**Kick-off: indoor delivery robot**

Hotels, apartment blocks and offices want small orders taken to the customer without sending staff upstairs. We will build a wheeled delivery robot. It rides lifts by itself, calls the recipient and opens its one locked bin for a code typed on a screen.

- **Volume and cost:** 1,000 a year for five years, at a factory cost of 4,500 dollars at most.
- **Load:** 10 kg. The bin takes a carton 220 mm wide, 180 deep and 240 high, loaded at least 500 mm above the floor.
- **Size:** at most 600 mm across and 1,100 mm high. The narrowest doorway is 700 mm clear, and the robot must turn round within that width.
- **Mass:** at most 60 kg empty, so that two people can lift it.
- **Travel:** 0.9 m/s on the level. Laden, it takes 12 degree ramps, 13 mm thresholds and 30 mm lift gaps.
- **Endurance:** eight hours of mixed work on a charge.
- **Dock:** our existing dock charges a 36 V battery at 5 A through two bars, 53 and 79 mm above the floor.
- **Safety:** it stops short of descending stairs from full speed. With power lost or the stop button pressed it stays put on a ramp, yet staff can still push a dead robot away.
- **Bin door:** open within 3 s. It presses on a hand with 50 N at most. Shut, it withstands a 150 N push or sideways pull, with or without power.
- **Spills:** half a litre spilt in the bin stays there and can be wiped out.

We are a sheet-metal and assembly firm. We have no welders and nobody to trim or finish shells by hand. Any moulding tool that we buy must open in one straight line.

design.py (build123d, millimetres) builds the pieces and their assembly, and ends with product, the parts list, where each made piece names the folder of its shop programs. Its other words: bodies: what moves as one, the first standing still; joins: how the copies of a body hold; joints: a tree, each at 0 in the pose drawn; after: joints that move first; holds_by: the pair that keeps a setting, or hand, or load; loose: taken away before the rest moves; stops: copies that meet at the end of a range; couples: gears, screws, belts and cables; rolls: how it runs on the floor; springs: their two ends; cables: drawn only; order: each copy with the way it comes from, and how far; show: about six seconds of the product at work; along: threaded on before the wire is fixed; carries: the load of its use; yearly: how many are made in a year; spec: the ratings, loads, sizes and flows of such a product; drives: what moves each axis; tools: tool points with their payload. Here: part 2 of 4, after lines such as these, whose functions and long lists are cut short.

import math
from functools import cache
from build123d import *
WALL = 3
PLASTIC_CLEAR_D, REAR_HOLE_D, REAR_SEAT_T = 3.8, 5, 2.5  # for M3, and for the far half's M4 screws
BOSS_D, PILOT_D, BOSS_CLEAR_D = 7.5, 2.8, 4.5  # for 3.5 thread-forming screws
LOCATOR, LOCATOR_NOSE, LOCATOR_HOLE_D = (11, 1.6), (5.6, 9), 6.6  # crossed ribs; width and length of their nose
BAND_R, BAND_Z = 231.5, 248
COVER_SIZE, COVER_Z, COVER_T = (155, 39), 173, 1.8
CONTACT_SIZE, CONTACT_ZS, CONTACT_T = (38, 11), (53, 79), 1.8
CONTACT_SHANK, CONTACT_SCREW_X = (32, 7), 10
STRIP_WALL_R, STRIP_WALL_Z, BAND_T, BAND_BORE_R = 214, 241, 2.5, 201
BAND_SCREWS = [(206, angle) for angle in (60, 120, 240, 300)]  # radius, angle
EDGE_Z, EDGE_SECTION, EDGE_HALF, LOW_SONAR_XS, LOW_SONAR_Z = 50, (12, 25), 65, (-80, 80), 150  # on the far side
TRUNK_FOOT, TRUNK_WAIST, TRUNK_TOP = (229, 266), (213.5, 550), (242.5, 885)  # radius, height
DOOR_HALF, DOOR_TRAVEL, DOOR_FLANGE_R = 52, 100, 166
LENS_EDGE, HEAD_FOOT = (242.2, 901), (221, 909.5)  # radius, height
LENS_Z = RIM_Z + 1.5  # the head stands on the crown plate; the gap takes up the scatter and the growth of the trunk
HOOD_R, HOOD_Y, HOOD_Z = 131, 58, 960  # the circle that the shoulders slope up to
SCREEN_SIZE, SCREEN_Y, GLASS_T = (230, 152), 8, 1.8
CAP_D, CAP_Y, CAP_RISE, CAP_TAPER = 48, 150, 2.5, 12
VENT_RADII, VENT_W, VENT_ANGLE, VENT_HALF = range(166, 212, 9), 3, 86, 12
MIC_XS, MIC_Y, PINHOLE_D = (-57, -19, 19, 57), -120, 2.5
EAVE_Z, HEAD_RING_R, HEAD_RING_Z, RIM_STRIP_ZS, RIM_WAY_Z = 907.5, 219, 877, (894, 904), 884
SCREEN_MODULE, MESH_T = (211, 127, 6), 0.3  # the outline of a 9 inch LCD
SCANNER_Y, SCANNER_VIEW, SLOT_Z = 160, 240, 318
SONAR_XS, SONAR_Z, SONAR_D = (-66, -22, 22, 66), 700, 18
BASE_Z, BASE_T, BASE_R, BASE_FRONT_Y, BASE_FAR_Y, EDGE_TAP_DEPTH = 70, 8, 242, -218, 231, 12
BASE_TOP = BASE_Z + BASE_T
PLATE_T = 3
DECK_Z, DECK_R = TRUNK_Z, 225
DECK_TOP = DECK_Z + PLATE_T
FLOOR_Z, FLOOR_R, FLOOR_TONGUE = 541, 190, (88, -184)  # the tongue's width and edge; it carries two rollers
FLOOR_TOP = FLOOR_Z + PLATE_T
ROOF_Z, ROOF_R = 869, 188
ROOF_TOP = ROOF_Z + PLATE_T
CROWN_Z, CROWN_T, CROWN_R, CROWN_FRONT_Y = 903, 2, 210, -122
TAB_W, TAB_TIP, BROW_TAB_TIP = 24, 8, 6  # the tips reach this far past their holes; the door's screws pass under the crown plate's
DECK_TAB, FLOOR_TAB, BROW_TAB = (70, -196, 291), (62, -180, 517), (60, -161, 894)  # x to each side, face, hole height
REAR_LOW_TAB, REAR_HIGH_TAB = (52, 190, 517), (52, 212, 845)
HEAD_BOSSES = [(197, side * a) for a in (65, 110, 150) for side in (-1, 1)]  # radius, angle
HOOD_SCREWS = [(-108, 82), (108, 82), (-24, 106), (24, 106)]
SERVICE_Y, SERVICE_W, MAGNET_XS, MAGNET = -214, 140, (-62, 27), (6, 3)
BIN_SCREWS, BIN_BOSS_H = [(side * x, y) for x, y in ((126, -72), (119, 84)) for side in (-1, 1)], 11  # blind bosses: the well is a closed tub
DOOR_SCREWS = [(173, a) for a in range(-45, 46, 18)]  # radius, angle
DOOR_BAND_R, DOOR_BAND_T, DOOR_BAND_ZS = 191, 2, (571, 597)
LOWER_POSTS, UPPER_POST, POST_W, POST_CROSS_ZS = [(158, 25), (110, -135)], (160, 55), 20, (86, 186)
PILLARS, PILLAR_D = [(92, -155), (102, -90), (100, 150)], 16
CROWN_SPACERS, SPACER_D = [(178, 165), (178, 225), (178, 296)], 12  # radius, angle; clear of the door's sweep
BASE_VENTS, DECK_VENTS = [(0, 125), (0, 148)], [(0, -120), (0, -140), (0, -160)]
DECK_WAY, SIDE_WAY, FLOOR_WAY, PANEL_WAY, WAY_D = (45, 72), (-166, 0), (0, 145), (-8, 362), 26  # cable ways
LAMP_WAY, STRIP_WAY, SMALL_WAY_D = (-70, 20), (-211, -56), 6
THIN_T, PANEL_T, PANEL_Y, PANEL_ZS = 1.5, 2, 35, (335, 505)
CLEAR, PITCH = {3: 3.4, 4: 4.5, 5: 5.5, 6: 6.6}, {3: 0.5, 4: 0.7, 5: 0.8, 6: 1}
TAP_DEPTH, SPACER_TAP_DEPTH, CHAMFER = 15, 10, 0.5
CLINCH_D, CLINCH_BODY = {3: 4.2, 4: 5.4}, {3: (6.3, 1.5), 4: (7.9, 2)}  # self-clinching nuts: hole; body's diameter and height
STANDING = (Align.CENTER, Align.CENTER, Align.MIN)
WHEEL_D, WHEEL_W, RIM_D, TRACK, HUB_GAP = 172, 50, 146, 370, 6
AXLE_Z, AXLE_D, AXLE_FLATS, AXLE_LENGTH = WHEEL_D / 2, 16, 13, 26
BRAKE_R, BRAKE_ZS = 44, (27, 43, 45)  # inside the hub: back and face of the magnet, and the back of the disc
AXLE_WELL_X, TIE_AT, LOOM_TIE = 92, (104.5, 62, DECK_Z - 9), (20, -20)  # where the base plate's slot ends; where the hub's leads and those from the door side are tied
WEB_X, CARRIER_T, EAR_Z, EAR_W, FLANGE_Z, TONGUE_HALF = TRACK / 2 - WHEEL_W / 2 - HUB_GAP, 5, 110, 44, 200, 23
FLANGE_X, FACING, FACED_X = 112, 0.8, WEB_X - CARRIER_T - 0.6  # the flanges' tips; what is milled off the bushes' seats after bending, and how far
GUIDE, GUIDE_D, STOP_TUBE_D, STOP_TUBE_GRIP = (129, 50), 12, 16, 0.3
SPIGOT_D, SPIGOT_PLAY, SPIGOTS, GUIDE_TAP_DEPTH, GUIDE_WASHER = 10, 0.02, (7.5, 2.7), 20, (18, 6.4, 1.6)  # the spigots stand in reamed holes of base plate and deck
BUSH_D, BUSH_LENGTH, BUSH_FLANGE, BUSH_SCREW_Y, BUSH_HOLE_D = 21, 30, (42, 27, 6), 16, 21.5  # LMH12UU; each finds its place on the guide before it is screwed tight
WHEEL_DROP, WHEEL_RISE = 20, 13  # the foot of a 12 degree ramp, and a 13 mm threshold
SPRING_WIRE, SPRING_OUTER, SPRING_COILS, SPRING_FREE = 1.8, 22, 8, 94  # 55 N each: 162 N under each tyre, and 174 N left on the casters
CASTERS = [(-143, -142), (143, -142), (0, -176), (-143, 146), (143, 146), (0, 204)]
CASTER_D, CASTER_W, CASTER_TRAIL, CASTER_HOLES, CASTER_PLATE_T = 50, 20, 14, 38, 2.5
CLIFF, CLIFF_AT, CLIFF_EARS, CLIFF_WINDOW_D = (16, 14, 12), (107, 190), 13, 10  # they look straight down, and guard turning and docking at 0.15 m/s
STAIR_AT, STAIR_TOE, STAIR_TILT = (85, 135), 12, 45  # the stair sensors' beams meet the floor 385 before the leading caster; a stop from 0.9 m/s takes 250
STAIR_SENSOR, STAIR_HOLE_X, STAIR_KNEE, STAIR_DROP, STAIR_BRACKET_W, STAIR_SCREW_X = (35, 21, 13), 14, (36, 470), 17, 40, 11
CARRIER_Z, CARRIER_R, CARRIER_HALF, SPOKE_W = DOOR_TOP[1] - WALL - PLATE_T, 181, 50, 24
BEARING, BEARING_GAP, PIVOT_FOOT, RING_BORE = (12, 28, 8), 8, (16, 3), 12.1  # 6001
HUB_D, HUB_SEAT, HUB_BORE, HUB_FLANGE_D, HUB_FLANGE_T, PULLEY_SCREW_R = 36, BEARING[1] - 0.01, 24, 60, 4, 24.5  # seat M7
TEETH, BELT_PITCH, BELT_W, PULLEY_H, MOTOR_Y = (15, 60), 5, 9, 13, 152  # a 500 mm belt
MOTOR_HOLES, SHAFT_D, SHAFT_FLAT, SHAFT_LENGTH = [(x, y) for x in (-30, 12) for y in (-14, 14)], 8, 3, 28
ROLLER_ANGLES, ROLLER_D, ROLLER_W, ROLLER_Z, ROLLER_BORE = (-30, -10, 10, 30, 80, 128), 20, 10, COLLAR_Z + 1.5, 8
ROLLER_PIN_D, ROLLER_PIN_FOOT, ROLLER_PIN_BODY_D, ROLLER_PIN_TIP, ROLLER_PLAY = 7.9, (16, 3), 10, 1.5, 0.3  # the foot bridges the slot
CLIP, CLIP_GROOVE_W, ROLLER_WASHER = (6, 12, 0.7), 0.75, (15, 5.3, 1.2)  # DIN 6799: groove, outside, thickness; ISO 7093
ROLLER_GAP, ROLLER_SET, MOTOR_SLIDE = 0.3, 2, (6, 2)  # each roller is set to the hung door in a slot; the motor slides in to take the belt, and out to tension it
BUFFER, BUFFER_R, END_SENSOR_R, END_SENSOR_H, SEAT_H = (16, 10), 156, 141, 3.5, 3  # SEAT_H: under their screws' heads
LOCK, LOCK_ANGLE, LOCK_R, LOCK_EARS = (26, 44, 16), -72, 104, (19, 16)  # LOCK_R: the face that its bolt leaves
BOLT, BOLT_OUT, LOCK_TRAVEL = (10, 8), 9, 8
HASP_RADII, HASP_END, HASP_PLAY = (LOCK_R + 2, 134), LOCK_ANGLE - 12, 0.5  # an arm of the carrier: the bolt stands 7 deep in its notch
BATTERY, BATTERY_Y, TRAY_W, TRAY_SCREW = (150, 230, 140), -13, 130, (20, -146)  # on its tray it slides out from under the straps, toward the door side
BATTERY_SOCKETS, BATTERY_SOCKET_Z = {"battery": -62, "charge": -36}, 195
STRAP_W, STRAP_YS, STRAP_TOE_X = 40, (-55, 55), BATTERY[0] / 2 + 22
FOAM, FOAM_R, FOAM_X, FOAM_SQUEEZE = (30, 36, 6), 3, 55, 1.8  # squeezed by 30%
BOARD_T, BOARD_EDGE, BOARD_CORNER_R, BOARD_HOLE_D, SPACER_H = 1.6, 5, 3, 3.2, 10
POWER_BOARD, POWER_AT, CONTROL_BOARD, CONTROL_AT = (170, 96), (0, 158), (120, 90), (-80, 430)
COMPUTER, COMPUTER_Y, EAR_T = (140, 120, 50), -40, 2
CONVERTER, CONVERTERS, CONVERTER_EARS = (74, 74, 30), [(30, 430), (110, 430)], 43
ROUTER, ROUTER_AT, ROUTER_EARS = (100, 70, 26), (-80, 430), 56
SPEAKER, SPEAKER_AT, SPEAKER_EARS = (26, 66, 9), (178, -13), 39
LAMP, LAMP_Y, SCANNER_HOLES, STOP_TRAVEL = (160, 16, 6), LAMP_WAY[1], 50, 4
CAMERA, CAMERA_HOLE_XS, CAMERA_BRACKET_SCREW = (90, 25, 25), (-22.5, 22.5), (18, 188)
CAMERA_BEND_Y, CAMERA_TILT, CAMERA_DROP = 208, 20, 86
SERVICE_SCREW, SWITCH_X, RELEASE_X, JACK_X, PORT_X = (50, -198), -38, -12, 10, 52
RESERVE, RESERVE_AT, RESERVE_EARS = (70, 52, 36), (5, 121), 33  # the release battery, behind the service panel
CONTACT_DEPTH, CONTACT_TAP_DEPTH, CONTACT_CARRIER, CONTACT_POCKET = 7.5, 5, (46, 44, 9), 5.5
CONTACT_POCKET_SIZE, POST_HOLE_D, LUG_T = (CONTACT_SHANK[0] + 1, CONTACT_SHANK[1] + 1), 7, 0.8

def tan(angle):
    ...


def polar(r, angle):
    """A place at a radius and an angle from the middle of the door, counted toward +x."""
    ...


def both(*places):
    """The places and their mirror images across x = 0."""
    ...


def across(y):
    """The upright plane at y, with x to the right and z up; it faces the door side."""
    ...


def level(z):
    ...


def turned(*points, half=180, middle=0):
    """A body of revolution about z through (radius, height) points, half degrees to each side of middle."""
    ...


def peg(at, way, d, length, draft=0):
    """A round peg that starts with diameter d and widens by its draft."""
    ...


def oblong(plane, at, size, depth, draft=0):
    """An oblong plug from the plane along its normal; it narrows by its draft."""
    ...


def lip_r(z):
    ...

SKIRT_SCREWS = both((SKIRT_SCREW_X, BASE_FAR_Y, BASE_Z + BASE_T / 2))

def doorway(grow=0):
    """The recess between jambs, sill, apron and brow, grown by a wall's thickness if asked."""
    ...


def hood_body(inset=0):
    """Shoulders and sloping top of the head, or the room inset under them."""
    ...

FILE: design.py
def make_rim_lens():
    (r0, z0), (r1, z1), (r2, z2) = (TRUNK_TOP[0], LENS_Z), LENS_EDGE, HEAD_FOOT
    with BuildPart() as lens:
        with BuildSketch(Plane.XZ.rotated((0, 0, -60))) as section:
            Polygon((r0, z0), (r1, z1), (r2 + 0.2, z2), (r2 + 0.1, EAVE_Z), (HEAD_RING_R + 0.1, EAVE_Z), (HEAD_RING_R + 0.2, EAVE_Z - 2), (r2 + 2, EAVE_Z - 2),
                    (r1 - WALL, z1 - 2), (r0 - WALL, z0), align=None)
            fillet(section.vertices().sort_by_distance(LENS_EDGE)[0], 2)
        revolve(axis=Axis.Z, revolution_arc=300)
        add(doorway(WALL + 0.1), mode=Mode.SUBTRACT)
    return lens.part


def make_top_cap():
    """The cap over the antenna, about its own z; its cone sits in the collar."""
    r, depth = CAP_D / 2, CAP_RISE + WALL
    foot = r - depth * tan(CAP_TAPER)
    with BuildPart() as cap:
        with BuildSketch(Plane.XZ):
            Polygon((0, CAP_RISE), (r, CAP_RISE), (foot, -WALL), (foot - 1.2, -WALL), (foot - 1.3, CAP_RISE - 2), (0, CAP_RISE - 2), align=None)
        revolve(axis=Axis.Z)
    return cap.part


def vent_mesh(side):
    """The water-repellent cloth under one shoulder's slots."""
    inner, outer, low = VENT_RADII[0] - 5, VENT_RADII[-1] + 3, HEAD_FOOT[1]
    with BuildPart() as mesh:
        add(turned((inner, low), (outer, low), (outer, HOOD_Z), (inner, HOOD_Z), half=VENT_HALF + 3, middle=side * VENT_ANGLE))
        add(hood_body(WALL), mode=Mode.INTERSECT)
        add(hood_body(WALL + MESH_T), mode=Mode.SUBTRACT)
    return mesh.part


def make_screen():
    """9 inch touch panel with its own computer and amplifier, about the middle of its glass."""
    w, h = SCREEN_SIZE
    with BuildPart() as screen:
        with BuildSketch():
            RectangleRounded(w, h, 2)
        extrude(amount=-GLASS_T)
        with BuildSketch(level(-GLASS_T)):
            RectangleRounded(*SCREEN_MODULE[:2], 2)
        extrude(amount=-SCREEN_MODULE[2])
        with BuildSketch(level(-GLASS_T - SCREEN_MODULE[2])):
            with Locations((0, 15)):
                RectangleRounded(150, 84, 4)
        extrude(amount=-10)
    return screen.part


# ======== Sheet metal ========

def bent(plane, points, width, t, round_ends=(0, -1)):
    """A strip along points in the plane; its metal lies left of the way, and its bends have a radius of t inside."""
    face = [Vector(*p) for p in points]
    lefts = [Vector(0, 0, 1).cross(b - a).normalized() for a, b in zip(face, face[1:])]
    back = [p + (m + n) * (t / (1 + m.dot(n))) for p, m, n in zip(face, lefts[:1] + lefts, lefts + lefts[-1:])]
    with BuildSketch() as section:
        Polygon(*[(p.X, p.Y) for p in face + back[::-1]], align=None)
        for p, q, m, n in zip(face[1:], back[1:], lefts, lefts[1:]):
            for corner, radius in zip((q, p) if m.cross(n).Z > 0 else (p, q), (t, 2 * t)):
                fillet(section.vertices().sort_by_distance(corner)[0], radius)
    with BuildPart() as strip:
        extrude(plane * section.sketch, width / 2, both=True)
        tips = [plane.from_local_coords((face[k] + back[k]) / 2 + Vector(0, 0, side * width / 2)) for k in round_ends for side in (-1, 1)]
        if tips:
            fillet([strip.edges().sort_by(lambda e: (e.center() - tip).length)[0] for tip in tips], 4)
    return strip.part


def tab(x, y, z, plate_z, t, hole_d, tip=TAB_TIP):
    """A tab bent from the edge of a level plate, with its outer face at y and a screw hole at z."""
    out, up = math.copysign(1, y), z > plate_z
    skin = plate_z if up else plate_z + t
    points = [(y, z + (tip if up else -tip)), (y, skin), (y - out * 5 * t, skin)]
    forward = (out < 0) == up
    strip = bent(Plane.YZ.offset(x), points if forward else points[::-1], TAB_W, t, (0 if forward else -1,))
    return strip - peg((x, y, z), (0, -out, 0), hole_d, t)


def pierce(places, d):
    """Round holes in the sketch that is being drawn."""
    with Locations(*places):
        Circle(d / 2, mode=Mode.SUBTRACT)


def around(centre, dx, dy):
    return [(centre[0] + i * dx, centre[1] + j * dy) for i in (-1, 1) for j in (-1, 1)]


CASTER_SCREWS = [place for caster in CASTERS for place in around(caster, CASTER_HOLES / 2, CASTER_HOLES / 2)]
PILLAR_PLACES, GUIDES = both(*PILLARS), around((0, 0), *GUIDE)
BUSH_SCREWS = [(x, y + dy) for x, y in GUIDES for dy in (-BUSH_SCREW_Y, BUSH_SCREW_Y)]
CLIFFS = around((0, 0), *CLIFF_AT)
CLIFF_SCREWS = [(x + dx, y) for x, y in CLIFFS for dx in (-CLIFF_EARS, CLIFF_EARS)]
BAND_SCREW_PLACES = [polar(*screw) for screw in BAND_SCREWS]
STRAP_SCREW_X = STRAP_TOE_X - 9
STRAP_SCREWS = both(*[(STRAP_SCREW_X, y) for y in STRAP_YS])
POWER_SPACERS = around(POWER_AT, *(s / 2 - BOARD_EDGE for s in POWER_BOARD))
CONTROL_SPACERS = around(CONTROL_AT, *(s / 2 - BOARD_EDGE for s in CONTROL_BOARD))
COMPUTER_SCREWS = around((0, COMPUTER_Y), COMPUTER[0] / 2 + 7, 25)
SCANNER_SCREWS = around((0, SCANNER_Y), SCANNER_HOLES / 2, SCANNER_HOLES / 2)
CONVERTER_SCREWS = [(x, z + dz) for x, z in CONVERTERS for dz in (-CONVERTER_EARS, CONVERTER_EARS)]
ROUTER_SCREWS = [(ROUTER_AT[0] + dx, ROUTER_AT[1]) for dx in (-ROUTER_EARS, ROUTER_EARS)]
PANEL_SCREWS = both(*[(LOWER_POSTS[0][0], DECK_TOP + z) for z in POST_CROSS_ZS])
MOTOR_SCREWS = [(x, MOTOR_Y + y) for x, y in MOTOR_HOLES]
PULLEY_SCREWS = [polar(PULLEY_SCREW_R, angle) for angle in range(45, 360, 90)]
ROLLERS = [polar(DOOR_BAND_R - DOOR_BAND_T - ROLLER_D / 2 - ROLLER_GAP, angle) for angle in ROLLER_ANGLES]
BUFFER_LEAD = math.degrees(math.asin(BUFFER[0] / 2 / BUFFER_R))
BUFFERS = [polar(BUFFER_R, angle) for angle in (-CARRIER_HALF - BUFFER_LEAD, DOOR_TRAVEL + CARRIER_HALF + BUFFER_LEAD)]
END_SENSORS = [(-CARRIER_HALF - 6, 0), (DOOR_TRAVEL + CARRIER_HALF + 6, 180)]  # angle of the screw, and the way the sensor points
SENSOR_SCREWS = [polar(END_SENSOR_R, angle) for angle, _ in END_SENSORS]
SPEAKER_SCREWS = both(*[(SPEAKER_AT[0], SPEAKER_AT[1] + dy) for dy in (-SPEAKER_EARS, SPEAKER_EARS)])
STAIR_BRACKETS = [Pos(side * STAIR_AT[0], STAIR_AT[1]) * Rot(0, 0, -side * STAIR_TOE) for side in (-1, 1)]
STAIR_SCREWS = [tuple((place * Pos(x, 0)).position)[:2] for place in STAIR_BRACKETS for x in (-STAIR_SCREW_X, STAIR_SCREW_X)]
LOCK_SEAT = Rot(0, 0, LOCK_ANGLE) * Pos(0, LOCK[1] / 2 - LOCK_R, ROOF_TOP)
LOCK_SCREWS = [tuple((LOCK_SEAT * Pos(place)).position)[:2] for place in around((0, 0), *LOCK_EARS)]
RESERVE_SCREWS = [(RESERVE_AT[0], RESERVE_AT[1] + dz) for dz in (-RESERVE_EARS, RESERVE_EARS)]


def make_base_plate():
    with BuildPart() as plate:
        with BuildSketch(level(BASE_Z)) as blank:
            Circle(BASE_R)
            with Locations((0, BASE_FRONT_Y)):
                Rectangle(300, 40, align=(Align.CENTER, Align.MAX), mode=Mode.SUBTRACT)
            with Locations((0, BASE_FAR_Y)):
                Rectangle(300, 40, align=(Align.CENTER, Align.MIN), mode=Mode.SUBTRACT)
            with Locations(*both((WEB_X + 1 + 50, 0))):  # wheel wells
                RectangleRounded(100, WHEEL_D + 6, 6, mode=Mode.SUBTRACT)
            with Locations(*both((AXLE_WELL_X + 50, 0))):  # room for the axle, its nut and its lead
                RectangleRounded(100, 2 * TONGUE_HALF + 12, 6, mode=Mode.SUBTRACT)
            fillet(blank.vertices().filter_by(lambda v: math.hypot(v.X, v.Y) > BASE_R - 1 and abs(v.Y) < 100), 5)
            with Locations(*BASE_VENTS):
                SlotOverall(60, 10, mode=Mode.SUBTRACT)
            pierce(PILLAR_PLACES, CLEAR[6])
            pierce(GUIDES, SPIGOT_D)
            pierce(CLIFFS, CLIFF_WINDOW_D)
            pierce(CASTER_SCREWS + STRAP_SCREWS + both(TRAY_SCREW), 5)
            pierce(both(SERVICE_SCREW), 4)
            pierce(POWER_SPACERS + CLIFF_SCREWS, 3)
        extrude(amount=BASE_T)
        with Locations(*[Pos(at) * Rot(-90, 0, 0) for at in SKIRT_SCREWS]):
            add(tapped_hole(4, EDGE_TAP_DEPTH), mode=Mode.SUBTRACT)
    return plate.part


def make_deck():
    with BuildPart() as deck:
        with BuildSketch(level(DECK_Z)):
            Circle(DECK_R)
            with Locations((0, DECK_TAB[1] + 8)):
                Rectangle(300, 60, align=(Align.CENTER, Align.MAX), mode=Mode.SUBTRACT)
            with Locations(*DECK_VENTS):
                SlotOverall(60, 10, mode=Mode.SUBTRACT)
            pierce(PILLAR_PLACES + both(*LOWER_POSTS), CLEAR[6])
            pierce(GUIDES, SPIGOT_D)
            pierce(HOOD_SCREWS + COMPUTER_SCREWS + BAND_SCREW_PLACES, 3)
            pierce(SCANNER_SCREWS, CLEAR[3])
            pierce(both(DECK_WAY), WAY_D)
            pierce([STRIP_WAY], SMALL_WAY_D)
            pierce([(0, SCANNER_Y)], 16)
        extrude(amount=PLATE_T)
        add([tab(*at, DECK_Z, PLATE_T, LOCATOR_HOLE_D) for at in both(DECK_TAB)])
    return deck.part


def make_bin_floor():
    front, far = FLOOR_TAB[1] + 8, REAR_LOW_TAB[1] - 8
    with BuildPart() as floor:
        with BuildSketch(level(FLOOR_Z)):
            Circle(FLOOR_R)
            with Locations((0, front)):
                Rectangle(2 * FLOOR_R, far - front, align=(Align.CENTER, Align.MIN), mode=Mode.INTERSECT)
            with Locations((0, far)):
                RectangleRounded(2 * REAR_LOW_TAB[0] + TAB_W + 10, 30, 3, align=(Align.CENTER, Align.MAX))
            with Locations((0, FLOOR_TONGUE[1])):
                RectangleRounded(FLOOR_TONGUE[0], 30, 5, align=(Align.CENTER, Align.MIN))
            pierce(both(*LOWER_POSTS) + around((0, 0), *UPPER_POST), CLEAR[6])
            with Locations(*[Pos(place) * Rot(0, 0, angle + 90) for place, angle in zip(ROLLERS, ROLLER_ANGLES)]):
                SlotOverall(CLEAR[5] + 2 * ROLLER_SET, CLEAR[5], mode=Mode.SUBTRACT)
            pierce(BIN_SCREWS, PLASTIC_CLEAR_D)
            pierce(STAIR_SCREWS, CLEAR[4])
            pierce([SIDE_WAY, FLOOR_WAY], WAY_D)
        extrude(amount=PLATE_T)
        add([tab(*at, FLOOR_Z, PLATE_T, LOCATOR_HOLE_D) for at in both(FLOOR_TAB)])
        add([tab(*at, FLOOR_Z, PLATE_T, CLINCH_D[4]) for at in both(REAR_LOW_TAB)])
    return floor.part


def make_bin_roof():
    with BuildPart() as roof:
        with BuildSketch(level(ROOF_Z)):
            Circle(ROOF_R)
            with Locations((0, REAR_HIGH_TAB[1] - 8)):
                RectangleRounded(2 * REAR_HIGH_TAB[0] + TAB_W + 10, 60, 3, align=(Align.CENTER, Align.MAX))
            pierce(around((0, 0), *UPPER_POST) + [(0, 0)], CLEAR[6])
            pierce([polar(*spacer) for spacer in CROWN_SPACERS], CLEAR[5])
            pierce(both(CAMERA_BRACKET_SCREW), CLEAR[4])
            pierce(BUFFERS + SENSOR_SCREWS + LOCK_SCREWS, 3)
            pierce([SIDE_WAY], WAY_D)
            pierce([LAMP_WAY], SMALL_WAY_D)
            shift = (MOTOR_SLIDE[1] - MOTOR_SLIDE[0]) / 2
            for places, width in ((MOTOR_SCREWS, CLEAR[4]), ([(0, MOTOR_Y)], 12)):
                with Locations(*[(x, y + shift) for x, y in places]):
                    SlotOverall(width + sum(MOTOR_SLIDE), width, rotation=90, mode=Mode.SUBTRACT)
        extrude(amount=PLATE_T)
        add([tab(*at, ROOF_Z, PLATE_T, CLINCH_D[4]) for at in both(REAR_HIGH_TAB)])
    return roof.part


def make_crown_plate():
    tongue, edge = BROW_TAB[0] + TAB_W / 2 + 3, BROW_TAB[1] + 6
    with BuildPart() as crown:
        with BuildSketch(level(CROWN_Z)):
            Circle(CROWN_R)
            Polygon((-CROWN_R, CROWN_FRONT_Y), (-CROWN_R, -CROWN_R), (CROWN_R, -CROWN_R), (CROWN_R, CROWN_FRONT_Y), (tongue + 30, CROWN_FRONT_Y),
                    (tongue, edge), (-tongue, edge), (-tongue - 30, CROWN_FRONT_Y), align=None, mode=Mode.SUBTRACT)
            with Locations(*both((100, 10))):
                RectangleRounded(70, 130, 15, mode=Mode.SUBTRACT)
            pierce([(0, 0)], CLEAR[6])
            pierce([polar(*spacer) for spacer in CROWN_SPACERS], CLEAR[5])
            pierce([polar(*boss) for boss in HEAD_BOSSES], BOSS_CLEAR_D)
            pierce(SPEAKER_SCREWS, CLINCH_D[3])
        extrude(amount=CROWN_T)
        add([tab(*at, CROWN_Z, CROWN_T, LOCATOR_HOLE_D, BROW_TAB_TIP) for at in both(BROW_TAB)])
    return crown.part

def bent_wheel_carrier():
    """The carrier as it leaves the brake, with stock on the bushes' seats."""
    t, low, high = CARRIER_T, EAR_Z - FACING, FLANGE_Z + FACING
    with BuildPart() as carrier:
        add(bent(Plane.XZ, [(WEB_X, low + 3 * t), (WEB_X, high), (FLANGE_X, high)], 2 * GUIDE[1] + EAR_W, t, (-1,)))
        for y in (-GUIDE[1], GUIDE[1]):
            add(bent(across(y), [(FLANGE_X, low), (WEB_X, low), (WEB_X, low + 4 * t)], EAR_W, t, (0,)))
        with BuildSketch(Plane.YZ.offset(WEB_X)):
            with Locations((0, AXLE_Z - 22)):
                RectangleRounded(2 * TONGUE_HALF, 80, 8, align=(Align.CENTER, Align.MIN))
        extrude(amount=-t)
        with BuildSketch(Plane.YZ.offset(WEB_X)):  # a dropout: the axle's flats carry the motor's torque, and the wheel comes out downward
            with Locations((0, AXLE_Z)):
                Circle(AXLE_D / 2 + 0.1)
                Rectangle(AXLE_D, 2 * AXLE_D, align=(Align.CENTER, Align.MAX))
                Rectangle(AXLE_FLATS + 0.3, 4 * AXLE_D, mode=Mode.INTERSECT)
        extrude(amount=-t, mode=Mode.SUBTRACT)
    return carrier.part


def make_wheel_carrier():
    """The right-hand carrier in place; the left one is the same piece, turned round. Its four seats are milled parallel, and the holes drilled in line."""
    with BuildPart() as carrier:
        add(bent_wheel_carrier())
        for z, stock in ((EAR_Z, -FACING), (FLANGE_Z, FACING)):
            with BuildSketch(level(z)):
                Rectangle(FACED_X, 2 * GUIDE[1] + EAR_W, align=(Align.MIN, Align.CENTER))
            extrude(amount=stock, mode=Mode.SUBTRACT)
        with BuildSketch(level(EAR_Z)):
            with Locations((GUIDE[0], -GUIDE[1]), GUIDE):
                Circle(BUSH_HOLE_D / 2)
            with Locations(*[(x, y) for x, y in BUSH_SCREWS if x > 0]):
                Circle(2)
        extrude(amount=FLANGE_Z - EAR_Z, mode=Mode.SUBTRACT)
    return carrier.part


def make_battery_tray():
    """A drawer: lips hold the pack at both ends, and a tongue with a finger hole is screwed to the base plate."""
    y0, y1, lip, tab_w = BATTERY_Y - BATTERY[1] / 2 - THIN_T - 0.5, BATTERY_Y + BATTERY[1] / 2 + THIN_T + 0.5, BASE_TOP + 22, 30
    with BuildPart() as tray:
        add(bent(Plane.YZ, [(y0 + 8, BASE_TOP), (y1, BASE_TOP), (y1, lip)], TRAY_W, THIN_T, (-1,)))
        for side in (-1, 1):
            add(bent(Plane.YZ.offset(side * (TRAY_W - tab_w) / 2), [(y0, lip), (y0, BASE_TOP), (y0 + 10, BASE_TOP)], tab_w, THIN_T, (0,)))
        with BuildSketch(level(BASE_TOP)):
            with Locations((0, TRAY_SCREW[1] - 18)):
                RectangleRounded(TRAY_W - 2 * tab_w - 8, 60, 4, align=(Align.CENTER, Align.MIN))
            pierce(both(TRAY_SCREW), CLEAR[5])
            pierce([(0, TRAY_SCREW[1])], 20)
        extrude(amount=THIN_T)
    return tray.part


BATTERY_Z = BASE_TOP + THIN_T
STRAP_Z = BATTERY_Z + BATTERY[2] + FOAM[2] - FOAM_SQUEEZE


def make_battery_strap():
    """About y = 0; its toes are screwed to the base plate."""
    leg, toe = BATTERY[0] / 2 + 1, STRAP_TOE_X
    with BuildPart() as strap:
        add(bent(Plane.XZ, [(-toe, BASE_TOP), (-leg, BASE_TOP), (-leg, STRAP_Z), (leg, STRAP_Z), (leg, BASE_TOP), (toe, BASE_TOP)], STRAP_W, THIN_T))
        add([peg(at, (0, 0, 1), CLEAR[5], THIN_T) for at in both((STRAP_SCREW_X, 0, BASE_TOP))], mode=Mode.SUBTRACT)
    return strap.part


def make_battery_pad():
    with BuildPart() as pad:
        with BuildSketch():
            RectangleRounded(*FOAM[:2], FOAM_R)
        extrude(amount=FOAM[2])
    return pad.part


def make_service_panel():
    with BuildPart() as panel:
        add(bent(Plane.YZ, [(SERVICE_Y, COVER_Z + 24), (SERVICE_Y, BASE_TOP), (SERVICE_SCREW[1] + 10, BASE_TOP)], SERVICE_W, THIN_T))
        with BuildSketch(across(SERVICE_Y)):
            with Locations((SWITCH_X, COVER_Z), (RELEASE_X, COVER_Z)):
                Rectangle(19.2, 12.9)  # rocker switches, 19 x 13 panel cut-out
            with Locations((JACK_X, COVER_Z)):
                Circle(4.1)
            with Locations((PORT_X, COVER_Z)):
                Rectangle(14.9, 16.4)  # RJ45 keystone opening
        extrude(amount=-THIN_T, mode=Mode.SUBTRACT)
        add([peg((x, y, BASE_TOP), (0, 0, 1), CLEAR[4], THIN_T) for x, y in both(SERVICE_SCREW)], mode=Mode.SUBTRACT)
        add([peg((x, SERVICE_Y, z), (0, 1, 0), CLINCH_D[4], THIN_T) for x, z in RESERVE_SCREWS], mode=Mode.SUBTRACT)
    return panel.part


def make_electronics_panel():
    low, high = PANEL_ZS
    with BuildPart() as panel:
        add(bent(Plane.YZ, [(PANEL_Y + 18, high), (PANEL_Y, high), (PANEL_Y, low), (PANEL_Y + 18, low)], 2 * LOWER_POSTS[0][0] + POST_W, PANEL_T))
        for places, d in ((PANEL_SCREWS, CLEAR[5]), (CONVERTER_SCREWS + ROUTER_SCREWS, CLINCH_D[4]), (CONTROL_SPACERS, CLINCH_D[3]), ([PANEL_WAY], WAY_D)):
            add([peg((x, PANEL_Y, z), (0, 1, 0), d, PANEL_T) for x, z in places], mode=Mode.SUBTRACT)
    return panel.part


CAMERA_LEG = Plane(origin=(0, CAMERA_BEND_Y, ROOF_Z), x_dir=(-1, 0, 0), z_dir=(0, 1, -tan(CAMERA_TILT)))
CAMERA_SEAT = CAMERA_LEG.shift_origin(CAMERA_LEG.from_local_coords((0, -CAMERA_DROP, 0)))


def make_camera_bracket():
    toe = CAMERA_LEG.from_local_coords((0, -CAMERA_DROP - 12, 0))
    with BuildPart() as bracket:
        add(bent(Plane.YZ, [(toe.Y, toe.Z), (CAMERA_BEND_Y, ROOF_Z), (CAMERA_BRACKET_SCREW[1] - 9, ROOF_Z)], 60, PANEL_T))
        add([peg((x, y, ROOF_Z), (0, 0, -1), CLINCH_D[4], PANEL_T) for x, y in both(CAMERA_BRACKET_SCREW)], mode=Mode.SUBTRACT)
        add([peg(CAMERA_SEAT.from_local_coords((x, 0, 0)), -CAMERA_SEAT.z_dir, CLEAR[3], PANEL_T) for x in CAMERA_HOLE_XS], mode=Mode.SUBTRACT)
    return bracket.part


STAIR_LEG = Plane(origin=(0, *STAIR_KNEE), x_dir=(-1, 0, 0), z_dir=(0, 1, -tan(STAIR_TILT)))
STAIR_SEAT = STAIR_LEG.shift_origin(STAIR_LEG.from_local_coords((0, -STAIR_DROP, 0)))


def make_stair_bracket():
    """About the middle of its two screws; it hangs under the bin floor."""
    toe = STAIR_LEG.from_local_coords((0, -STAIR_DROP - 12, 0))
    with BuildPart() as bracket:
        add(bent(Plane.YZ, [(toe.Y, toe.Z), STAIR_KNEE, (STAIR_KNEE[0], FLOOR_Z), (-9, FLOOR_Z)], STAIR_BRACKET_W, PANEL_T))
        add([peg(at, (0, 0, -1), CLINCH_D[4], PANEL_T) for at in both((STAIR_SCREW_X, 0, FLOOR_Z))], mode=Mode.SUBTRACT)
        add([peg(STAIR_SEAT.from_local_coords(at), -STAIR_SEAT.z_dir, CLEAR[3], PANEL_T) for at in both((STAIR_HOLE_X, 0, 0))], mode=Mode.SUBTRACT)
    return bracket.part


def sector(r, half, inset=0):
    """A sector about the door's middle, less a margin along its two straight edges."""
    with BuildSketch() as plan:
        Circle(r)
        apex = -inset / math.sin(math.radians(half))
        Polygon((0, apex), *[(x, y + apex) for x, y in (polar(2 * r, -half), polar(2 * r, 0), polar(2 * r, half))], align=None, mode=Mode.INTERSECT)
    return plan.sketch


def door_hasp():
    """The arm behind the carrier's trailing edge, with the notch for the lock's bolt."""
    (inner, outer), root = HASP_RADII, 2 - CARRIER_HALF
    with BuildSketch() as hasp:
        add(sector(outer, (root - HASP_END) / 2).rotate(Axis.Z, (root + HASP_END) / 2))
        Circle(inner, mode=Mode.SUBTRACT)
        fillet(hasp.vertices().sort_by(Axis.Y)[-2:], 3)
        with Locations(Rot(0, 0, LOCK_ANGLE)):
            RectangleRounded(BOLT[0] + 2 * HASP_PLAY, 2 * (LOCK_R + BOLT_OUT + 2), 1.5, mode=Mode.SUBTRACT)
    return hasp.sketch


def make_door_carrier():
    with BuildPart() as carrier:
        with BuildSketch(level(CARRIER_Z)):
            add(sector(CARRIER_R, CARRIER_HALF))
            Circle(HUB_FLANGE_D / 2 + 3)
            with BuildSketch(mode=Mode.SUBTRACT) as windows:
                add(sector(CARRIER_R - 20, CARRIER_HALF, SPOKE_W))
                Circle(65, mode=Mode.SUBTRACT)
                Rectangle(SPOKE_W, 4 * CARRIER_R, mode=Mode.SUBTRACT)
                fillet(windows.vertices(), 8)
            add(door_hasp())
            pierce([(0, 0)], HUB_D + 0.3)
            pierce(PULLEY_SCREWS + [polar(*screw) for screw in DOOR_SCREWS], 3)
        extrude(amount=PLATE_T)
    return carrier.part


def make_door_band():
    """The rolled steel arc that stiffens the door's lower edge and runs on the rollers."""
    low, high = DOOR_BAND_ZS
    with BuildPart() as band:
        with BuildSketch(Plane.XZ.rotated((0, 0, -DOOR_HALF - 90))):
            with Locations((DOOR_BAND_R, low)):
                Rectangle(DOOR_BAND_T, high - low, align=(Align.MAX, Align.MIN))
        revolve(axis=Axis.Z, revolution_arc=2 * DOOR_HALF)
    return band.part


# ======== Turned, sawn and milled pieces ========

def tapped_hole(thread, depth):
    """A blind thread down from z = 0, with its tap drill four pitches deeper."""
    core, deep = thread - PITCH[thread], depth + 4 * PITCH[thread]
    return turned((0, 0), (thread / 2, 0), (thread / 2, -depth), (core / 2, -depth), (core / 2, -deep), (0, -deep - core / 2 / tan(59)))


def tapped_rod(d, length, thread, depth):
    """A round bar with a thread in each end; it stands on z = 0."""
    with BuildPart() as rod:
        Cylinder(d / 2, length, align=STANDING)
        chamfer(rod.edges().filter_by(GeomType.CIRCLE), CHAMFER)
        with Locations(Pos(0, 0, length), Rot(180, 0, 0)):
            add(tapped_hole(thread, depth), mode=Mode.SUBTRACT)
    return rod.part


def make_pillar():
    return tapped_rod(PILLAR_D, DECK_Z - BASE_TOP, 6, TAP_DEPTH)


GUIDE_H = DECK_Z - BASE_TOP


def make_guide():
    """z = 0 is the shoulder that stands on the base plate."""
    r, pilot, low, high, c = GUIDE_D / 2, (SPIGOT_D - SPIGOT_PLAY) / 2, -SPIGOTS[0], GUIDE_H + SPIGOTS[1], CHAMFER
    with BuildPart() as guide:
        with BuildSketch(Plane.XZ):
            Polygon((0, low), (pilot - c, low), (pilot, low + c), (pilot, 0), (r, 0), (r, GUIDE_H - 0.3), (r - 0.3, GUIDE_H), (pilot, GUIDE_H), (pilot, high - c), (pilot - c, high), (0, high), align=None)
        revolve(axis=Axis.Z)
        with Locations(Pos(0, 0, high), Pos(0, 0, low) * Rot(180, 0, 0)):
            add(tapped_hole(6, GUIDE_TAP_DEPTH), mode=Mode.SUBTRACT)
    return guide.part


def make_crown_spacer():
    return tapped_rod(SPACER_D, CROWN_Z - ROOF_TOP, 5, SPACER_TAP_DEPTH)


def post_outline():
    """The 20 x 20 profile with four 6 mm T-slots."""
    h = POST_W / 2
    side = [(-h + 1, -h), (-3.1, -h), (-3.1, -h + 1.8), (-5.4, -h + 1.8), (-5.4, -6.6), (-3.2, -4.4), (3.2, -4.4), (5.4, -6.6), (5.4, -h + 1.8), (3.1, -h + 1.8), (3.1, -h), (h - 1, -h)]
    return [(x * c - y * s, x * s + y * c) for c, s in ((1, 0), (0, 1), (-1, 0), (0, -1)) for x, y in side]


def post(length, cross_zs=()):
    with BuildPart() as bar:
        with BuildSketch():
            Polygon(*post_outline(), align=None)
        extrude(amount=length)
        with Locations(Pos(0, 0, length), Rot(180, 0, 0)):
            add(tapped_hole(6, TAP_DEPTH), mode=Mode.SUBTRACT)
        for z in cross_zs:
            add(peg((0, -POST_W, z), (0, 1, 0), 5, 2 * POST_W), mode=Mode.SUBTRACT)
    return bar.part


def make_lower_post():
    return post(FLOOR_Z - DECK_TOP, POST_CROSS_ZS)


def make_upper_post():
    return post(ROOF_Z - FLOOR_TOP)


def sleeve(outer, bore, length):
    with BuildPart() as tube:
        with BuildSketch():
            Circle(outer / 2)
            Circle(bore / 2, mode=Mode.SUBTRACT)
        extrude(amount=length)
    return tube.part


SPRING_Z = FLANGE_Z + BUSH_FLANGE[2]
BUMP_STOP_H, REBOUND_STOP_H = DECK_Z - SPRING_Z - WHEEL_RISE, EAR_Z - BUSH_FLANGE[2] - WHEEL_DROP - BASE_TOP


def make_wheel_spring():
    return sleeve(SPRING_OUTER, SPRING_OUTER - 2 * SPRING_WIRE, DECK_Z - SPRING_Z)


def make_bump_stop():
    return sleeve(STOP_TUBE_D, GUIDE_D - STOP_TUBE_GRIP, BUMP_STOP_H)


def make_rebound_stop():
    return sleeve(STOP_TUBE_D, GUIDE_D - STOP_TUBE_GRIP, REBOUND_STOP_H)


PIVOT_H = CROWN_Z - ROOF_TOP
HUB_Z = ROOF_TOP + PIVOT_FOOT[1]
HUB_H = 2 * BEARING[2] + BEARING_GAP
HUB_FLANGE_Z = CARRIER_Z + PLATE_T - HUB_Z
PIVOT_RING_H = CROWN_Z - HUB_Z - HUB_H - 0.2  # end play, so that the crown plate seats on the pivot


def make_door_pivot():
    (foot_d, foot_h), r = PIVOT_FOOT, BEARING[0] / 2
    with BuildPart() as pivot:
        with BuildSketch(Plane.XZ):
            Polygon((3, 0), (foot_d / 2, 0), (foot_d / 2, foot_h), (r, foot_h), (r, PIVOT_H - CHAMFER), (r - CHAMFER, PIVOT_H), (3, PIVOT_H), align=None)
        revolve(axis=Axis.Z)
    return pivot.part


def make_pivot_ring():
    return sleeve(PIVOT_FOOT[0], RING_BORE, PIVOT_RING_H)


def make_bearing_spacer():
    return sleeve(PIVOT_FOOT[0], RING_BORE, BEARING_GAP)


def make_door_hub():
    r, seat, waist, w, c = HUB_D / 2, HUB_SEAT / 2, HUB_BORE / 2, BEARING[2], CHAMFER
    low = HUB_FLANGE_Z
    with BuildPart() as hub:
        with BuildSketch(Plane.XZ):
            Polygon((seat + c, 0), (r - c, 0), (r, c), (r, low), (HUB_FLANGE_D / 2, low), (HUB_FLANGE_D / 2, low + HUB_FLANGE_T), (r, low + HUB_FLANGE_T), (r, HUB_H - c), (r - c, HUB_H),
                    (seat + c, HUB_H), (seat, HUB_H - c), (seat, HUB_H - w), (waist, HUB_H - w), (waist, w), (seat, w), (seat, c), align=None)
        revolve(axis=Axis.Z)
        add([peg((x, y, low), (0, 0, 1), CLEAR[3], HUB_FLANGE_T) for x, y in PULLEY_SCREWS], mode=Mode.SUBTRACT)
    return hub.part


def make_door_roller():
    bore, r = ROLLER_BORE / 2, ROLLER_D / 2
    with BuildPart() as roller:
        with BuildSketch(Plane.XZ):
            Polygon((bore, 0), (r - CHAMFER, 0), (r, CHAMFER), (r, ROLLER_W - CHAMFER), (r - CHAMFER, ROLLER_W), (bore, ROLLER_W), align=None)
        revolve(axis=Axis.Z)
    return roller.part


ROLLER_SEAT_H = ROLLER_Z - FLOOR_TOP
CLIP_H = ROLLER_SEAT_H + ROLLER_W + ROLLER_PLAY
ROLLER_PIN_H = CLIP_H + CLIP_GROOVE_W + ROLLER_PIN_TIP


def make_roller_pin():
    """It stands on a flanged foot; the roller runs between its shoulder and a clip."""
    foot, body, r, groove, c = ROLLER_PIN_FOOT[0] / 2, ROLLER_PIN_BODY_D / 2, ROLLER_PIN_D / 2, CLIP[0] / 2, CHAMFER
    with BuildPart() as pin:
        with BuildSketch(Plane.XZ):
            Polygon((0, 0), (foot, 0), (foot, ROLLER_PIN_FOOT[1]), (body, ROLLER_PIN_FOOT[1]), (body, ROLLER_SEAT_H), (r, ROLLER_SEAT_H), (r, CLIP_H), (groove, CLIP_H),
                    (groove, CLIP_H + CLIP_GROOVE_W), (r, CLIP_H + CLIP_GROOVE_W), (r, ROLLER_PIN_H - c), (r - c, ROLLER_PIN_H), (0, ROLLER_PIN_H), align=None)
        revolve(axis=Axis.Z)
        with Locations(Rot(180, 0, 0)):
            add(tapped_hole(5, SPACER_TAP_DEPTH), mode=Mode.SUBTRACT)
    return pin.part


def make_charge_contact():
    """z = 0 is the seat under its head."""
    with BuildPart() as contact:
        with BuildSketch():
            SlotOverall(*CONTACT_SIZE)
        extrude(amount=CONTACT_T)
        with BuildSketch():
            SlotOverall(*CONTACT_SHANK)
        extrude(amount=-CONTACT_DEPTH)
        with Locations(*[Pos(x, 0, -CONTACT_DEPTH) * Rot(180, 0, 0) for x in (-CONTACT_SCREW_X, 0, CONTACT_SCREW_X)]):  # the middle one takes the terminal post
            add(tapped_hole(3, CONTACT_TAP_DEPTH), mode=Mode.SUBTRACT)
    return contact.part


CONTACT_PITCH = CONTACT_ZS[1] - CONTACT_ZS[0]


def make_contact_carrier():
    """z = 0 is the face that bears on the skirt."""
    w, h, t = CONTACT_CARRIER
    with BuildPart() as carrier:
        Box(w, h, t, align=(Align.CENTER, Align.CENTER, Align.MAX))
        with BuildSketch():
            with Locations((0, -CONTACT_PITCH / 2), (0, CONTACT_PITCH / 2)):
                SlotOverall(*CONTACT_POCKET_SIZE)
        extrude(amount=-CONTACT_POCKET, mode=Mode.SUBTRACT)
        with Locations(*around((0, 0), CONTACT_SCREW_X, CONTACT_PITCH / 2)):
            Hole(CLEAR[3] / 2)
        with Locations((0, -CONTACT_PITCH / 2), (0, CONTACT_PITCH / 2)):
            Hole(POST_HOLE_D / 2)
    return carrier.part


def bare_board(size):
    with BuildPart() as board:
        with BuildSketch():
            RectangleRounded(*size, BOARD_CORNER_R)
            pierce(around((0, 0), *(s / 2 - BOARD_EDGE for s in size)), BOARD_HOLE_D)
        extrude(amount=BOARD_T)
    return board.part


def make_power_board():
    return bare_board(POWER_BOARD)


def make_control_board():
    return bare_board(CONTROL_BOARD)



def make_hub_stator():
    """Axle and stator of the hub motor; z runs outward from the axle's shoulder."""
    with BuildPart() as stator:
        with BuildSketch():
            Circle(AXLE_D / 2)
            Rectangle(AXLE_FLATS, 2 * AXLE_D, rotation=90, mode=Mode.INTERSECT)
        extrude(amount=-AXLE_LENGTH)
        Cylinder(15, HUB_GAP - 1, align=STANDING)
        Cylinder(10, HUB_GAP + WHEEL_W - 3.5, align=STANDING)
        with BuildSketch(level(HUB_GAP + 13)):
            Circle(63)
            with PolarLocations(56, 27):
                Rectangle(18, 4, mode=Mode.SUBTRACT)
        extrude(amount=WHEEL_W - 26)
        add(make_hub_brake(), mode=Mode.SUBTRACT)
    return stator.part


def make_hub_brake():
    """Magnet, springs and armature of the brake: it grips the disc unless its coil is fed."""
    back, face, _ = BRAKE_ZS
    return turned((10, back), (BRAKE_R, back), (BRAKE_R, face), (10, face))


def make_brake_disc():
    _, face, back = BRAKE_ZS
    return turned((16.5, face + 0.1), (BRAKE_R, face + 0.1), (BRAKE_R, back), (16.5, back))


def make_hub_rotor():
    """The drum with its magnets and both bearing seats."""
    a, b, r = HUB_GAP, HUB_GAP + WHEEL_W, RIM_D / 2
    with BuildPart() as rotor:
        with BuildSketch(Plane.XZ):
            Polygon((13, a), (r, a), (r, b), (r - 8, b), (r - 12, b - 2), (24, b - 2), (20, b), (0, b), (0, b - 3), (16, b - 3), (16, b - 11), (21, b - 11), (23, b - 6), (67, b - 6),
                    (67, b - 13), (64, b - 13), (64, a + 13), (67, a + 13), (67, a + 4), (23, a + 4), (21, a + 9), (16, a + 9), (16, a + 2), (13, a + 2), align=None)
        revolve(axis=Axis.Z)
    return rotor.part


def make_hub_bearing():
    return sleeve(32, 20.06, 7)  # 6804


def make_tyre():
    with BuildPart() as tyre:
        with BuildSketch(Plane.XZ) as section:
            with Locations((RIM_D / 2, HUB_GAP)):
                Rectangle((WHEEL_D - RIM_D) / 2, WHEEL_W, align=(Align.MIN, Align.MIN))
            fillet(section.vertices().group_by(Axis.X)[-1], 7)
            with Locations(*[(WHEEL_D / 2, HUB_GAP + WHEEL_W / 2 + z) for z in (-9, 9)]):
                Rectangle(4, 3, mode=Mode.SUBTRACT)
        revolve(axis=Axis.Z)
    return tyre.part


def make_caster_plate():
    """Top plate and swivel race; the caster's pieces stand on the floor, about the swivel axis."""
    with BuildPart() as plate:
        with BuildSketch(level(BASE_Z)):
            RectangleRounded(CASTER_HOLES + 12, CASTER_HOLES + 12, 5)
            pierce(around((0, 0), CASTER_HOLES / 2, CASTER_HOLES / 2), CLEAR[5])
        extrude(amount=-CASTER_PLATE_T)
        add(turned((0, 56), (9, 56), (9, 58), (5, 58), (5, 63), (17, 63), (17, BASE_Z), (0, BASE_Z)))
    return plate.part


def make_caster_fork():
    r, leg = CASTER_D / 2, CASTER_W / 2 + 0.3
    with BuildPart() as fork:
        add(turned((5.05, 58.1), (18, 58.1), (18, 62.95), (5.05, 62.95)))
        for side in (-1, 1):
            with BuildSketch(Plane.YZ.offset(side * (leg + 1))) as cheek:
                Polygon((-13, 59), (-CASTER_TRAIL - 7, r - 7), (-CASTER_TRAIL + 6, r - 7), (13, 59), align=None)
                fillet(cheek.vertices().group_by(Axis.Y)[0], 5)
            extrude(amount=1, both=True)
        add(peg((-leg - 3, -CASTER_TRAIL, r), (1, 0, 0), 6, 2 * leg + 6))
    return fork.part


def make_caster_wheel():
    with BuildPart() as wheel:
        with Locations((0, -CASTER_TRAIL, CASTER_D / 2)):
            Cylinder(CASTER_D / 2, CASTER_W, rotation=(0, 90, 0))
            fillet(wheel.edges().filter_by(GeomType.CIRCLE), 5)
            Cylinder(3.04, CASTER_W, rotation=(0, 90, 0), mode=Mode.SUBTRACT)
    return wheel.part


def make_guide_bush():
    """Linear ball bushing with a two-hole flange; z = 0 is the flange's seat."""
    across_flange, flats, t = BUSH_FLANGE
    with BuildPart() as bush:
        with BuildSketch():
            Circle(across_flange / 2)
            Rectangle(flats, across_flange, mode=Mode.INTERSECT)
            pierce([(0, -BUSH_SCREW_Y), (0, BUSH_SCREW_Y)], CLEAR[4])
        extrude(amount=t)
        add(peg((0, 0, 0), (0, 0, -1), BUSH_D, BUSH_LENGTH - t))
        Hole(GUIDE_D / 2 + 0.02)
    return bush.part


def case(size, corner, ears=(), ear_d=CLEAR[4], fins=0):
    """The case of a unit, standing on z = 0, with mounting ears and cooling fins."""
    w, length, h = size
    with BuildPart() as unit:
        with BuildSketch():
            RectangleRounded(w, length, corner)
        extrude(amount=h)
        if fins:
            with Locations((0, 0, h)):
                with GridLocations(w / (fins + 1), 0, fins, 1):
                    Box(w / (fins + 1) * 0.6, length, h / 2.5, mode=Mode.SUBTRACT)
        if ears:
            with BuildSketch():
                RectangleRounded(*(2 * max(abs(e[k]) for e in ears) + 12 for k in (0, 1)), 3)
                pierce(ears, ear_d)
            extrude(amount=EAR_T)
    return unit.part


def make_battery():
    with BuildPart() as pack:
        Box(*BATTERY, align=STANDING)
        fillet(pack.edges(), 4)
        with Locations(*[(x, BATTERY[1] / 2, BATTERY_SOCKET_Z - BATTERY_Z) for x in BATTERY_SOCKETS.values()]):  # keyed sockets
            Box(16, 12, 8.5, mode=Mode.SUBTRACT)
        with Locations((SWITCH_X, -BATTERY[1] / 2, BATTERY_SOCKET_Z - BATTERY_Z)):  # and the switch's
            Box(8, 12, 6, mode=Mode.SUBTRACT)
    return pack.part


def make_release_battery():
    return case(RESERVE, 5, [(0, -RESERVE_EARS), (0, RESERVE_EARS)])


def make_computer():
    with BuildPart() as computer:
        add(case(COMPUTER, 3, [(x, y - COMPUTER_Y) for x, y in COMPUTER_SCREWS], CLEAR[3], fins=15))
        with Locations(*[(x, COMPUTER[1] / 2, 20) for x in range(-45, 46, 18)]):  # sockets
            Box(13, 8, 10, mode=Mode.SUBTRACT)
    return computer.part


def make_converter():
    return case(CONVERTER, 3, [(0, -CONVERTER_EARS), (0, CONVERTER_EARS)], fins=8)


def make_router():
    return case(ROUTER, 4, [(-ROUTER_EARS, 0), (ROUTER_EARS, 0)])


def make_speaker():
    with BuildPart() as speaker:
        add(case(SPEAKER, 5, [(0, -SPEAKER_EARS), (0, SPEAKER_EARS)], CLEAR[3]))
        add(oblong(level(SPEAKER[2]).rotated((0, 0, 90)), (0, 0), (SPEAKER[1] - 8, SPEAKER[0] - 6), -2), mode=Mode.SUBTRACT)
    return speaker.part


def make_scanner():
    with BuildPart() as scanner:
        add(case((70, 70, 19), 10))
        add(turned((0, 19), (32, 19), (30, 38), (27, 41), (0, 41)))
        add([peg((x, y - SCANNER_Y, 0), (0, 0, 1), 3, 7) for x, y in SCANNER_SCREWS], mode=Mode.SUBTRACT)
    return scanner.part


def make_camera():
    with BuildPart() as camera:
        with BuildSketch():
            SlotOverall(*CAMERA[:2])
        extrude(amount=CAMERA[2])
        add([peg((x, 0, CAMERA[2]), (0, 0, -1), d, 1) for x, d in ((-32, 7), (-17, 9), (8, 11), (32, 9))], mode=Mode.SUBTRACT)
        add([peg((x, 0, 0), (0, 0, 1), 3, 6) for x in CAMERA_HOLE_XS], mode=Mode.SUBTRACT)
    return camera.part


def make_sonar():
    """The transducer in its rubber sleeve, whose two barbs grip the socket; z = 0 is the socket's inner end."""
    r = SONAR_D / 2
    barbs = [point for z in (2, 6) for point in ((r, z), (r + 0.4, z), (r, z + 2.5))]
    return turned((0, -8), (r + 2, -8), (r + 2, 0), (r, 0), *barbs, (r, 12), (7, 12), (6.5, 11), (0, 11))


def make_cliff_sensor():
    """It looks down through the base plate."""
    with BuildPart() as sensor:
        add(case(CLIFF, 2, [(-CLIFF_EARS, 0), (CLIFF_EARS, 0)], CLEAR[3]))
        add(peg((0, 0, 0), (0, 0, 1), 7, 1), mode=Mode.SUBTRACT)
    return sensor.part


def make_stair_sensor():
    """z = 0 is its back; it looks along z."""
    with BuildPart() as sensor:
        add(case(STAIR_SENSOR, 3))
        add([peg(at, (0, 0, -1), 9, 1) for at in both((6, 0, STAIR_SENSOR[2]))], mode=Mode.SUBTRACT)
        add([peg(at, (0, 0, 1), 3, 6) for at in both((STAIR_HOLE_X, 0, 0))], mode=Mode.SUBTRACT)
    return sensor.part


def make_safety_edge():
    """A hollow rubber profile with a switching strip inside, round the leading side of the lip."""
    (proud, high), r = EDGE_SECTION, lip_r(EDGE_Z)
    with BuildPart() as edge:
        with BuildSketch(Plane.XZ.rotated((0, 0, 90 - EDGE_HALF))) as section:
            Polygon(*[(lip_r(EDGE_Z + dz) + out, EDGE_Z + dz) for out, dz in ((0, -high / 2), (proud, -high / 2), (proud, high / 2), (0, high / 2))], align=None)
            fillet(section.vertices().sort_by(Axis.X)[-2:], 8)
        revolve(axis=Axis.Z, revolution_arc=2 * EDGE_HALF)
        add(turned((r + 3, EDGE_Z - 7), (r + proud - 3, EDGE_Z - 5), (r + proud - 3, EDGE_Z + 5), (r + 3, EDGE_Z + 7), half=EDGE_HALF - 2, middle=180), mode=Mode.SUBTRACT)
    return edge.part


def make_contact_lug():
    """A ring terminal; its barrel points to -x."""
    with BuildPart() as lug:
        with BuildSketch():
            Circle(2.8)
            Rectangle(8, 3.6, align=(Align.MAX, Align.CENTER))
            pierce([(0, 0)], 3.2)
        extrude(amount=LUG_T)
        add(peg((-5.5, 0, 1.8), (-1, 0, 0), 3.8, 7))
    return lug.part


def make_antenna():
    return turned((0, 0), (22, 0), (22, 9), (18, 13), (0, 13))


def make_microphones():
    return case((2 * MIC_XS[-1] + 16, 14, 4), 2)


def make_bin_lamp():
    return case(LAMP, 4)


def make_band_strip():
    low, high, under = BAND_Z + 3, DECK_Z - 5, DECK_Z - BAND_T
    r0, r1 = (STRIP_WALL_R - 0.3 * (under - z) / (under - STRIP_WALL_Z) for z in (low, high))
    return turned((r0, low), (r0 + 2, low), (r1 + 2, high), (r1, high), half=177)


def make_rim_strip():
    low, high = RIM_STRIP_ZS
    r0, r1 = (HEAD_RING_R - 0.35 * (EAVE_Z - z) / (EAVE_Z - HEAD_RING_Z) for z in (low, high))
    return turned((r0, low), (r0 + 2, low), (r1 + 2, high), (r1, high), half=128, middle=180)

def make_door_motor():
    """Worm gearbox, motor and encoder; z = 0 is the mounting face, about the output shaft."""
    with BuildPart() as motor:
        with BuildSketch():
            with Locations((-9, 0)):
                RectangleRounded(58, 40, 4)
        extrude(amount=-34)
        add(peg((-38, 0, -18), (-1, 0, 0), 31, 57))
        add(peg((-95, 0, -18), (-1, 0, 0), 28, 14))
        add([peg((x, y, 0), (0, 0, -1), 4, 8) for x, y in MOTOR_HOLES], mode=Mode.SUBTRACT)
        add(turned((0, 0), (0, -30), (8, -30), (8, -10), (SHAFT_D / 2 + 0.04, -10), (SHAFT_D / 2 + 0.04, 0)), mode=Mode.SUBTRACT)
    return motor.part


def make_motor_shaft():
    with BuildPart() as shaft:
        add(turned((0, -29.9), (7.9, -29.9), (7.9, -10.1), (SHAFT_D / 2, -10.1), (SHAFT_D / 2, SHAFT_LENGTH), (0, SHAFT_LENGTH)))
        with Locations((0, SHAFT_FLAT, 5)):
            Box(SHAFT_D, 2, SHAFT_LENGTH, align=(Align.CENTER, Align.MIN, Align.MIN), mode=Mode.SUBTRACT)
    return shaft.part


def tip_r(teeth):
    return teeth * BELT_PITCH / (2 * math.pi) - 0.57  # HTD 5M


def pulley(teeth, bore, flanged):
    """An HTD 5M pulley that stands on z = 0."""
    r = tip_r(teeth)
    with BuildPart() as wheel:
        with BuildSketch():
            Circle(r)
            with PolarLocations(r - 0.6, teeth):
                Circle(1.55, mode=Mode.SUBTRACT)
        extrude(amount=PULLEY_H)
        if flanged:
            with Locations((0, 0, 0), (0, 0, PULLEY_H - 1)):
                Cylinder(r + 3, 1, align=STANDING)
        Cylinder(bore / 2, PULLEY_H, align=STANDING, mode=Mode.SUBTRACT)
    return wheel.part


def make_door_pulley():
    """Its supplier bores and drills it. It has no flanges, so that the belt slides on from above."""
    with BuildPart() as wheel:
        add(pulley(TEETH[1], HUB_D + 0.1, flanged=False))
        with Locations(*PULLEY_SCREWS):
            Hole(CLEAR[3] / 2)
    return wheel.part


def make_motor_pulley():
    """The pulley is held between the linings of a torque limiter, by a disc spring and a nut."""
    with BuildPart() as wheel:
        add(pulley(TEETH[0], SHAFT_D + 0.02, flanged=True))
        with Locations((0, 0, PULLEY_H)):
            add(sleeve(25, SHAFT_D + 0.02, 1.5))
            add(thin_nut(SHAFT_D + 0.02, 17, 4.5))
        with Locations((0, 0, -8)):
            add(sleeve(18, SHAFT_D + 0.02, 8))
        add(peg((0, 0, -4), (0, 1, 0), 4, 10), mode=Mode.SUBTRACT)
    return wheel.part


def make_door_belt():
    """The back of the belt; it lies on the tips of both pulleys."""
    small, large = (tip_r(teeth) + 0.02 for teeth in TEETH)
    lean = math.degrees(math.asin((large - small) / MOTOR_Y))
    with BuildPart() as belt:
        with BuildSketch():
            for grow, mode in ((1.7, Mode.ADD), (0, Mode.SUBTRACT)):
                with BuildLine():
                    a, b = Vector(polar(large + grow, 90 + lean)), Vector(polar(small + grow, 90 + lean)) + Vector(0, MOTOR_Y)
                    Line(a, b)
                    ThreePointArc(b, (0, MOTOR_Y + small + grow), (-b.X, b.Y))
                    Line((-b.X, b.Y), (-a.X, a.Y))
                    ThreePointArc((-a.X, a.Y), (0, -large - grow), a)
                make_face(mode=mode)
        extrude(amount=BELT_W)
    return belt.part


def make_door_buffer():
    d, h = BUFFER
    return turned((CLEAR[3] / 2, 0), (d / 2, 0), (d / 2, h), (3.5, h), (3.5, SEAT_H), (CLEAR[3] / 2, SEAT_H))


def make_end_sensor():
    """A flat inductive sensor, about its screw; its +x end looks up at the door carrier, which passes 1.5 mm over it."""
    with BuildPart() as sensor:
        with BuildSketch():
            with Locations((9, 0)):
                RectangleRounded(30, 8, 1)
            pierce([(0, 0)], 3.2)
        extrude(amount=END_SENSOR_H)
        add(peg((0, 0, SEAT_H), (0, 0, 1), 6.2, END_SENSOR_H), mode=Mode.SUBTRACT)
    return sensor.part


BOLT_Z = CARRIER_Z + PLATE_T / 2 - ROOF_TOP


def lock_slide(play, travel):
    """The bolt with the collar that ends its stroke; with play and travel, its room in the lock."""
    (w, h), face = BOLT, -LOCK[1] / 2
    with BuildPart() as slide:
        for start, length, grow in ((-BOLT_OUT, BOLT_OUT + 16, 0), (16, 4 + travel, 2)):
            with Locations((0, face + start, BOLT_Z)):
                Box(w + 2 * (play + grow), length, h + 2 * play, align=(Align.CENTER, Align.MIN, Align.CENTER))
    return slide.part


def make_door_lock():
    """A solenoid bolt: a spring throws it, and the coil draws it back. It stands on z = 0, and the bolt points to -y."""
    with BuildPart() as lock:
        add(case(LOCK, 2, around((0, 0), *LOCK_EARS), CLEAR[3]))
        add(lock_slide(0.05, LOCK_TRAVEL), mode=Mode.SUBTRACT)
    return lock.part


def make_lock_bolt():
    """The closing door rides over its bevel; its square flank holds the door shut."""
    with BuildPart() as bolt:
        add(lock_slide(0, 0))
        chamfer(bolt.edges().filter_by(Axis.Z).group_by(Axis.Y)[0].sort_by(Axis.X)[-1], LOCK_TRAVEL)
    return bolt.part


def make_stop_switch():
    """z = 0 is the floor of the well; M22 x 1 for the standard 22 mm hole."""
    return turned((0, -42), (10, -42), (10, -14), (11, -14), (11, 0), (13, 0), (13, 9), (12, 10), (10.6, 10), (10.6, 1), (4.05, 1), (4.05, -4), (6.1, -4), (6.1, -4 - 2 - STOP_TRAVEL), (0, -4 - 2 - STOP_TRAVEL))


def make_stop_button():
    with BuildPart() as button:
        add(turned((0, -6), (6, -6), (6, -4), (4, -4), (4, 1 + STOP_TRAVEL), (10.5, 1 + STOP_TRAVEL), (10.5, 16), (0, 16)))
        fillet(button.edges().sort_by(Axis.Z)[-1], 4)
    return button.part


def make_main_switch():
    with BuildPart() as switch:
        Box(21, 15, 2, align=STANDING)
        Box(19, 12.7, 11, align=(Align.CENTER, Align.CENTER, Align.MAX))
        Box(7.8, 4.8, 17, align=(Align.CENTER, Align.CENTER, Align.MAX))
        with BuildSketch(Plane.XZ):
            Polygon((-8.3, 2), (8.3, 2), (8.3, 5), (-8.3, 3), align=None)
        extrude(amount=5, both=True)
    return switch.part


def make_charge_jack():
    return turned((0, -13), (3.25, -13), (3.25, -8), (4, -8), (4, 0), (5, 0), (5, 2), (2.8, 2), (2.8, -7), (1, -7), (1, 0), (0, 0))
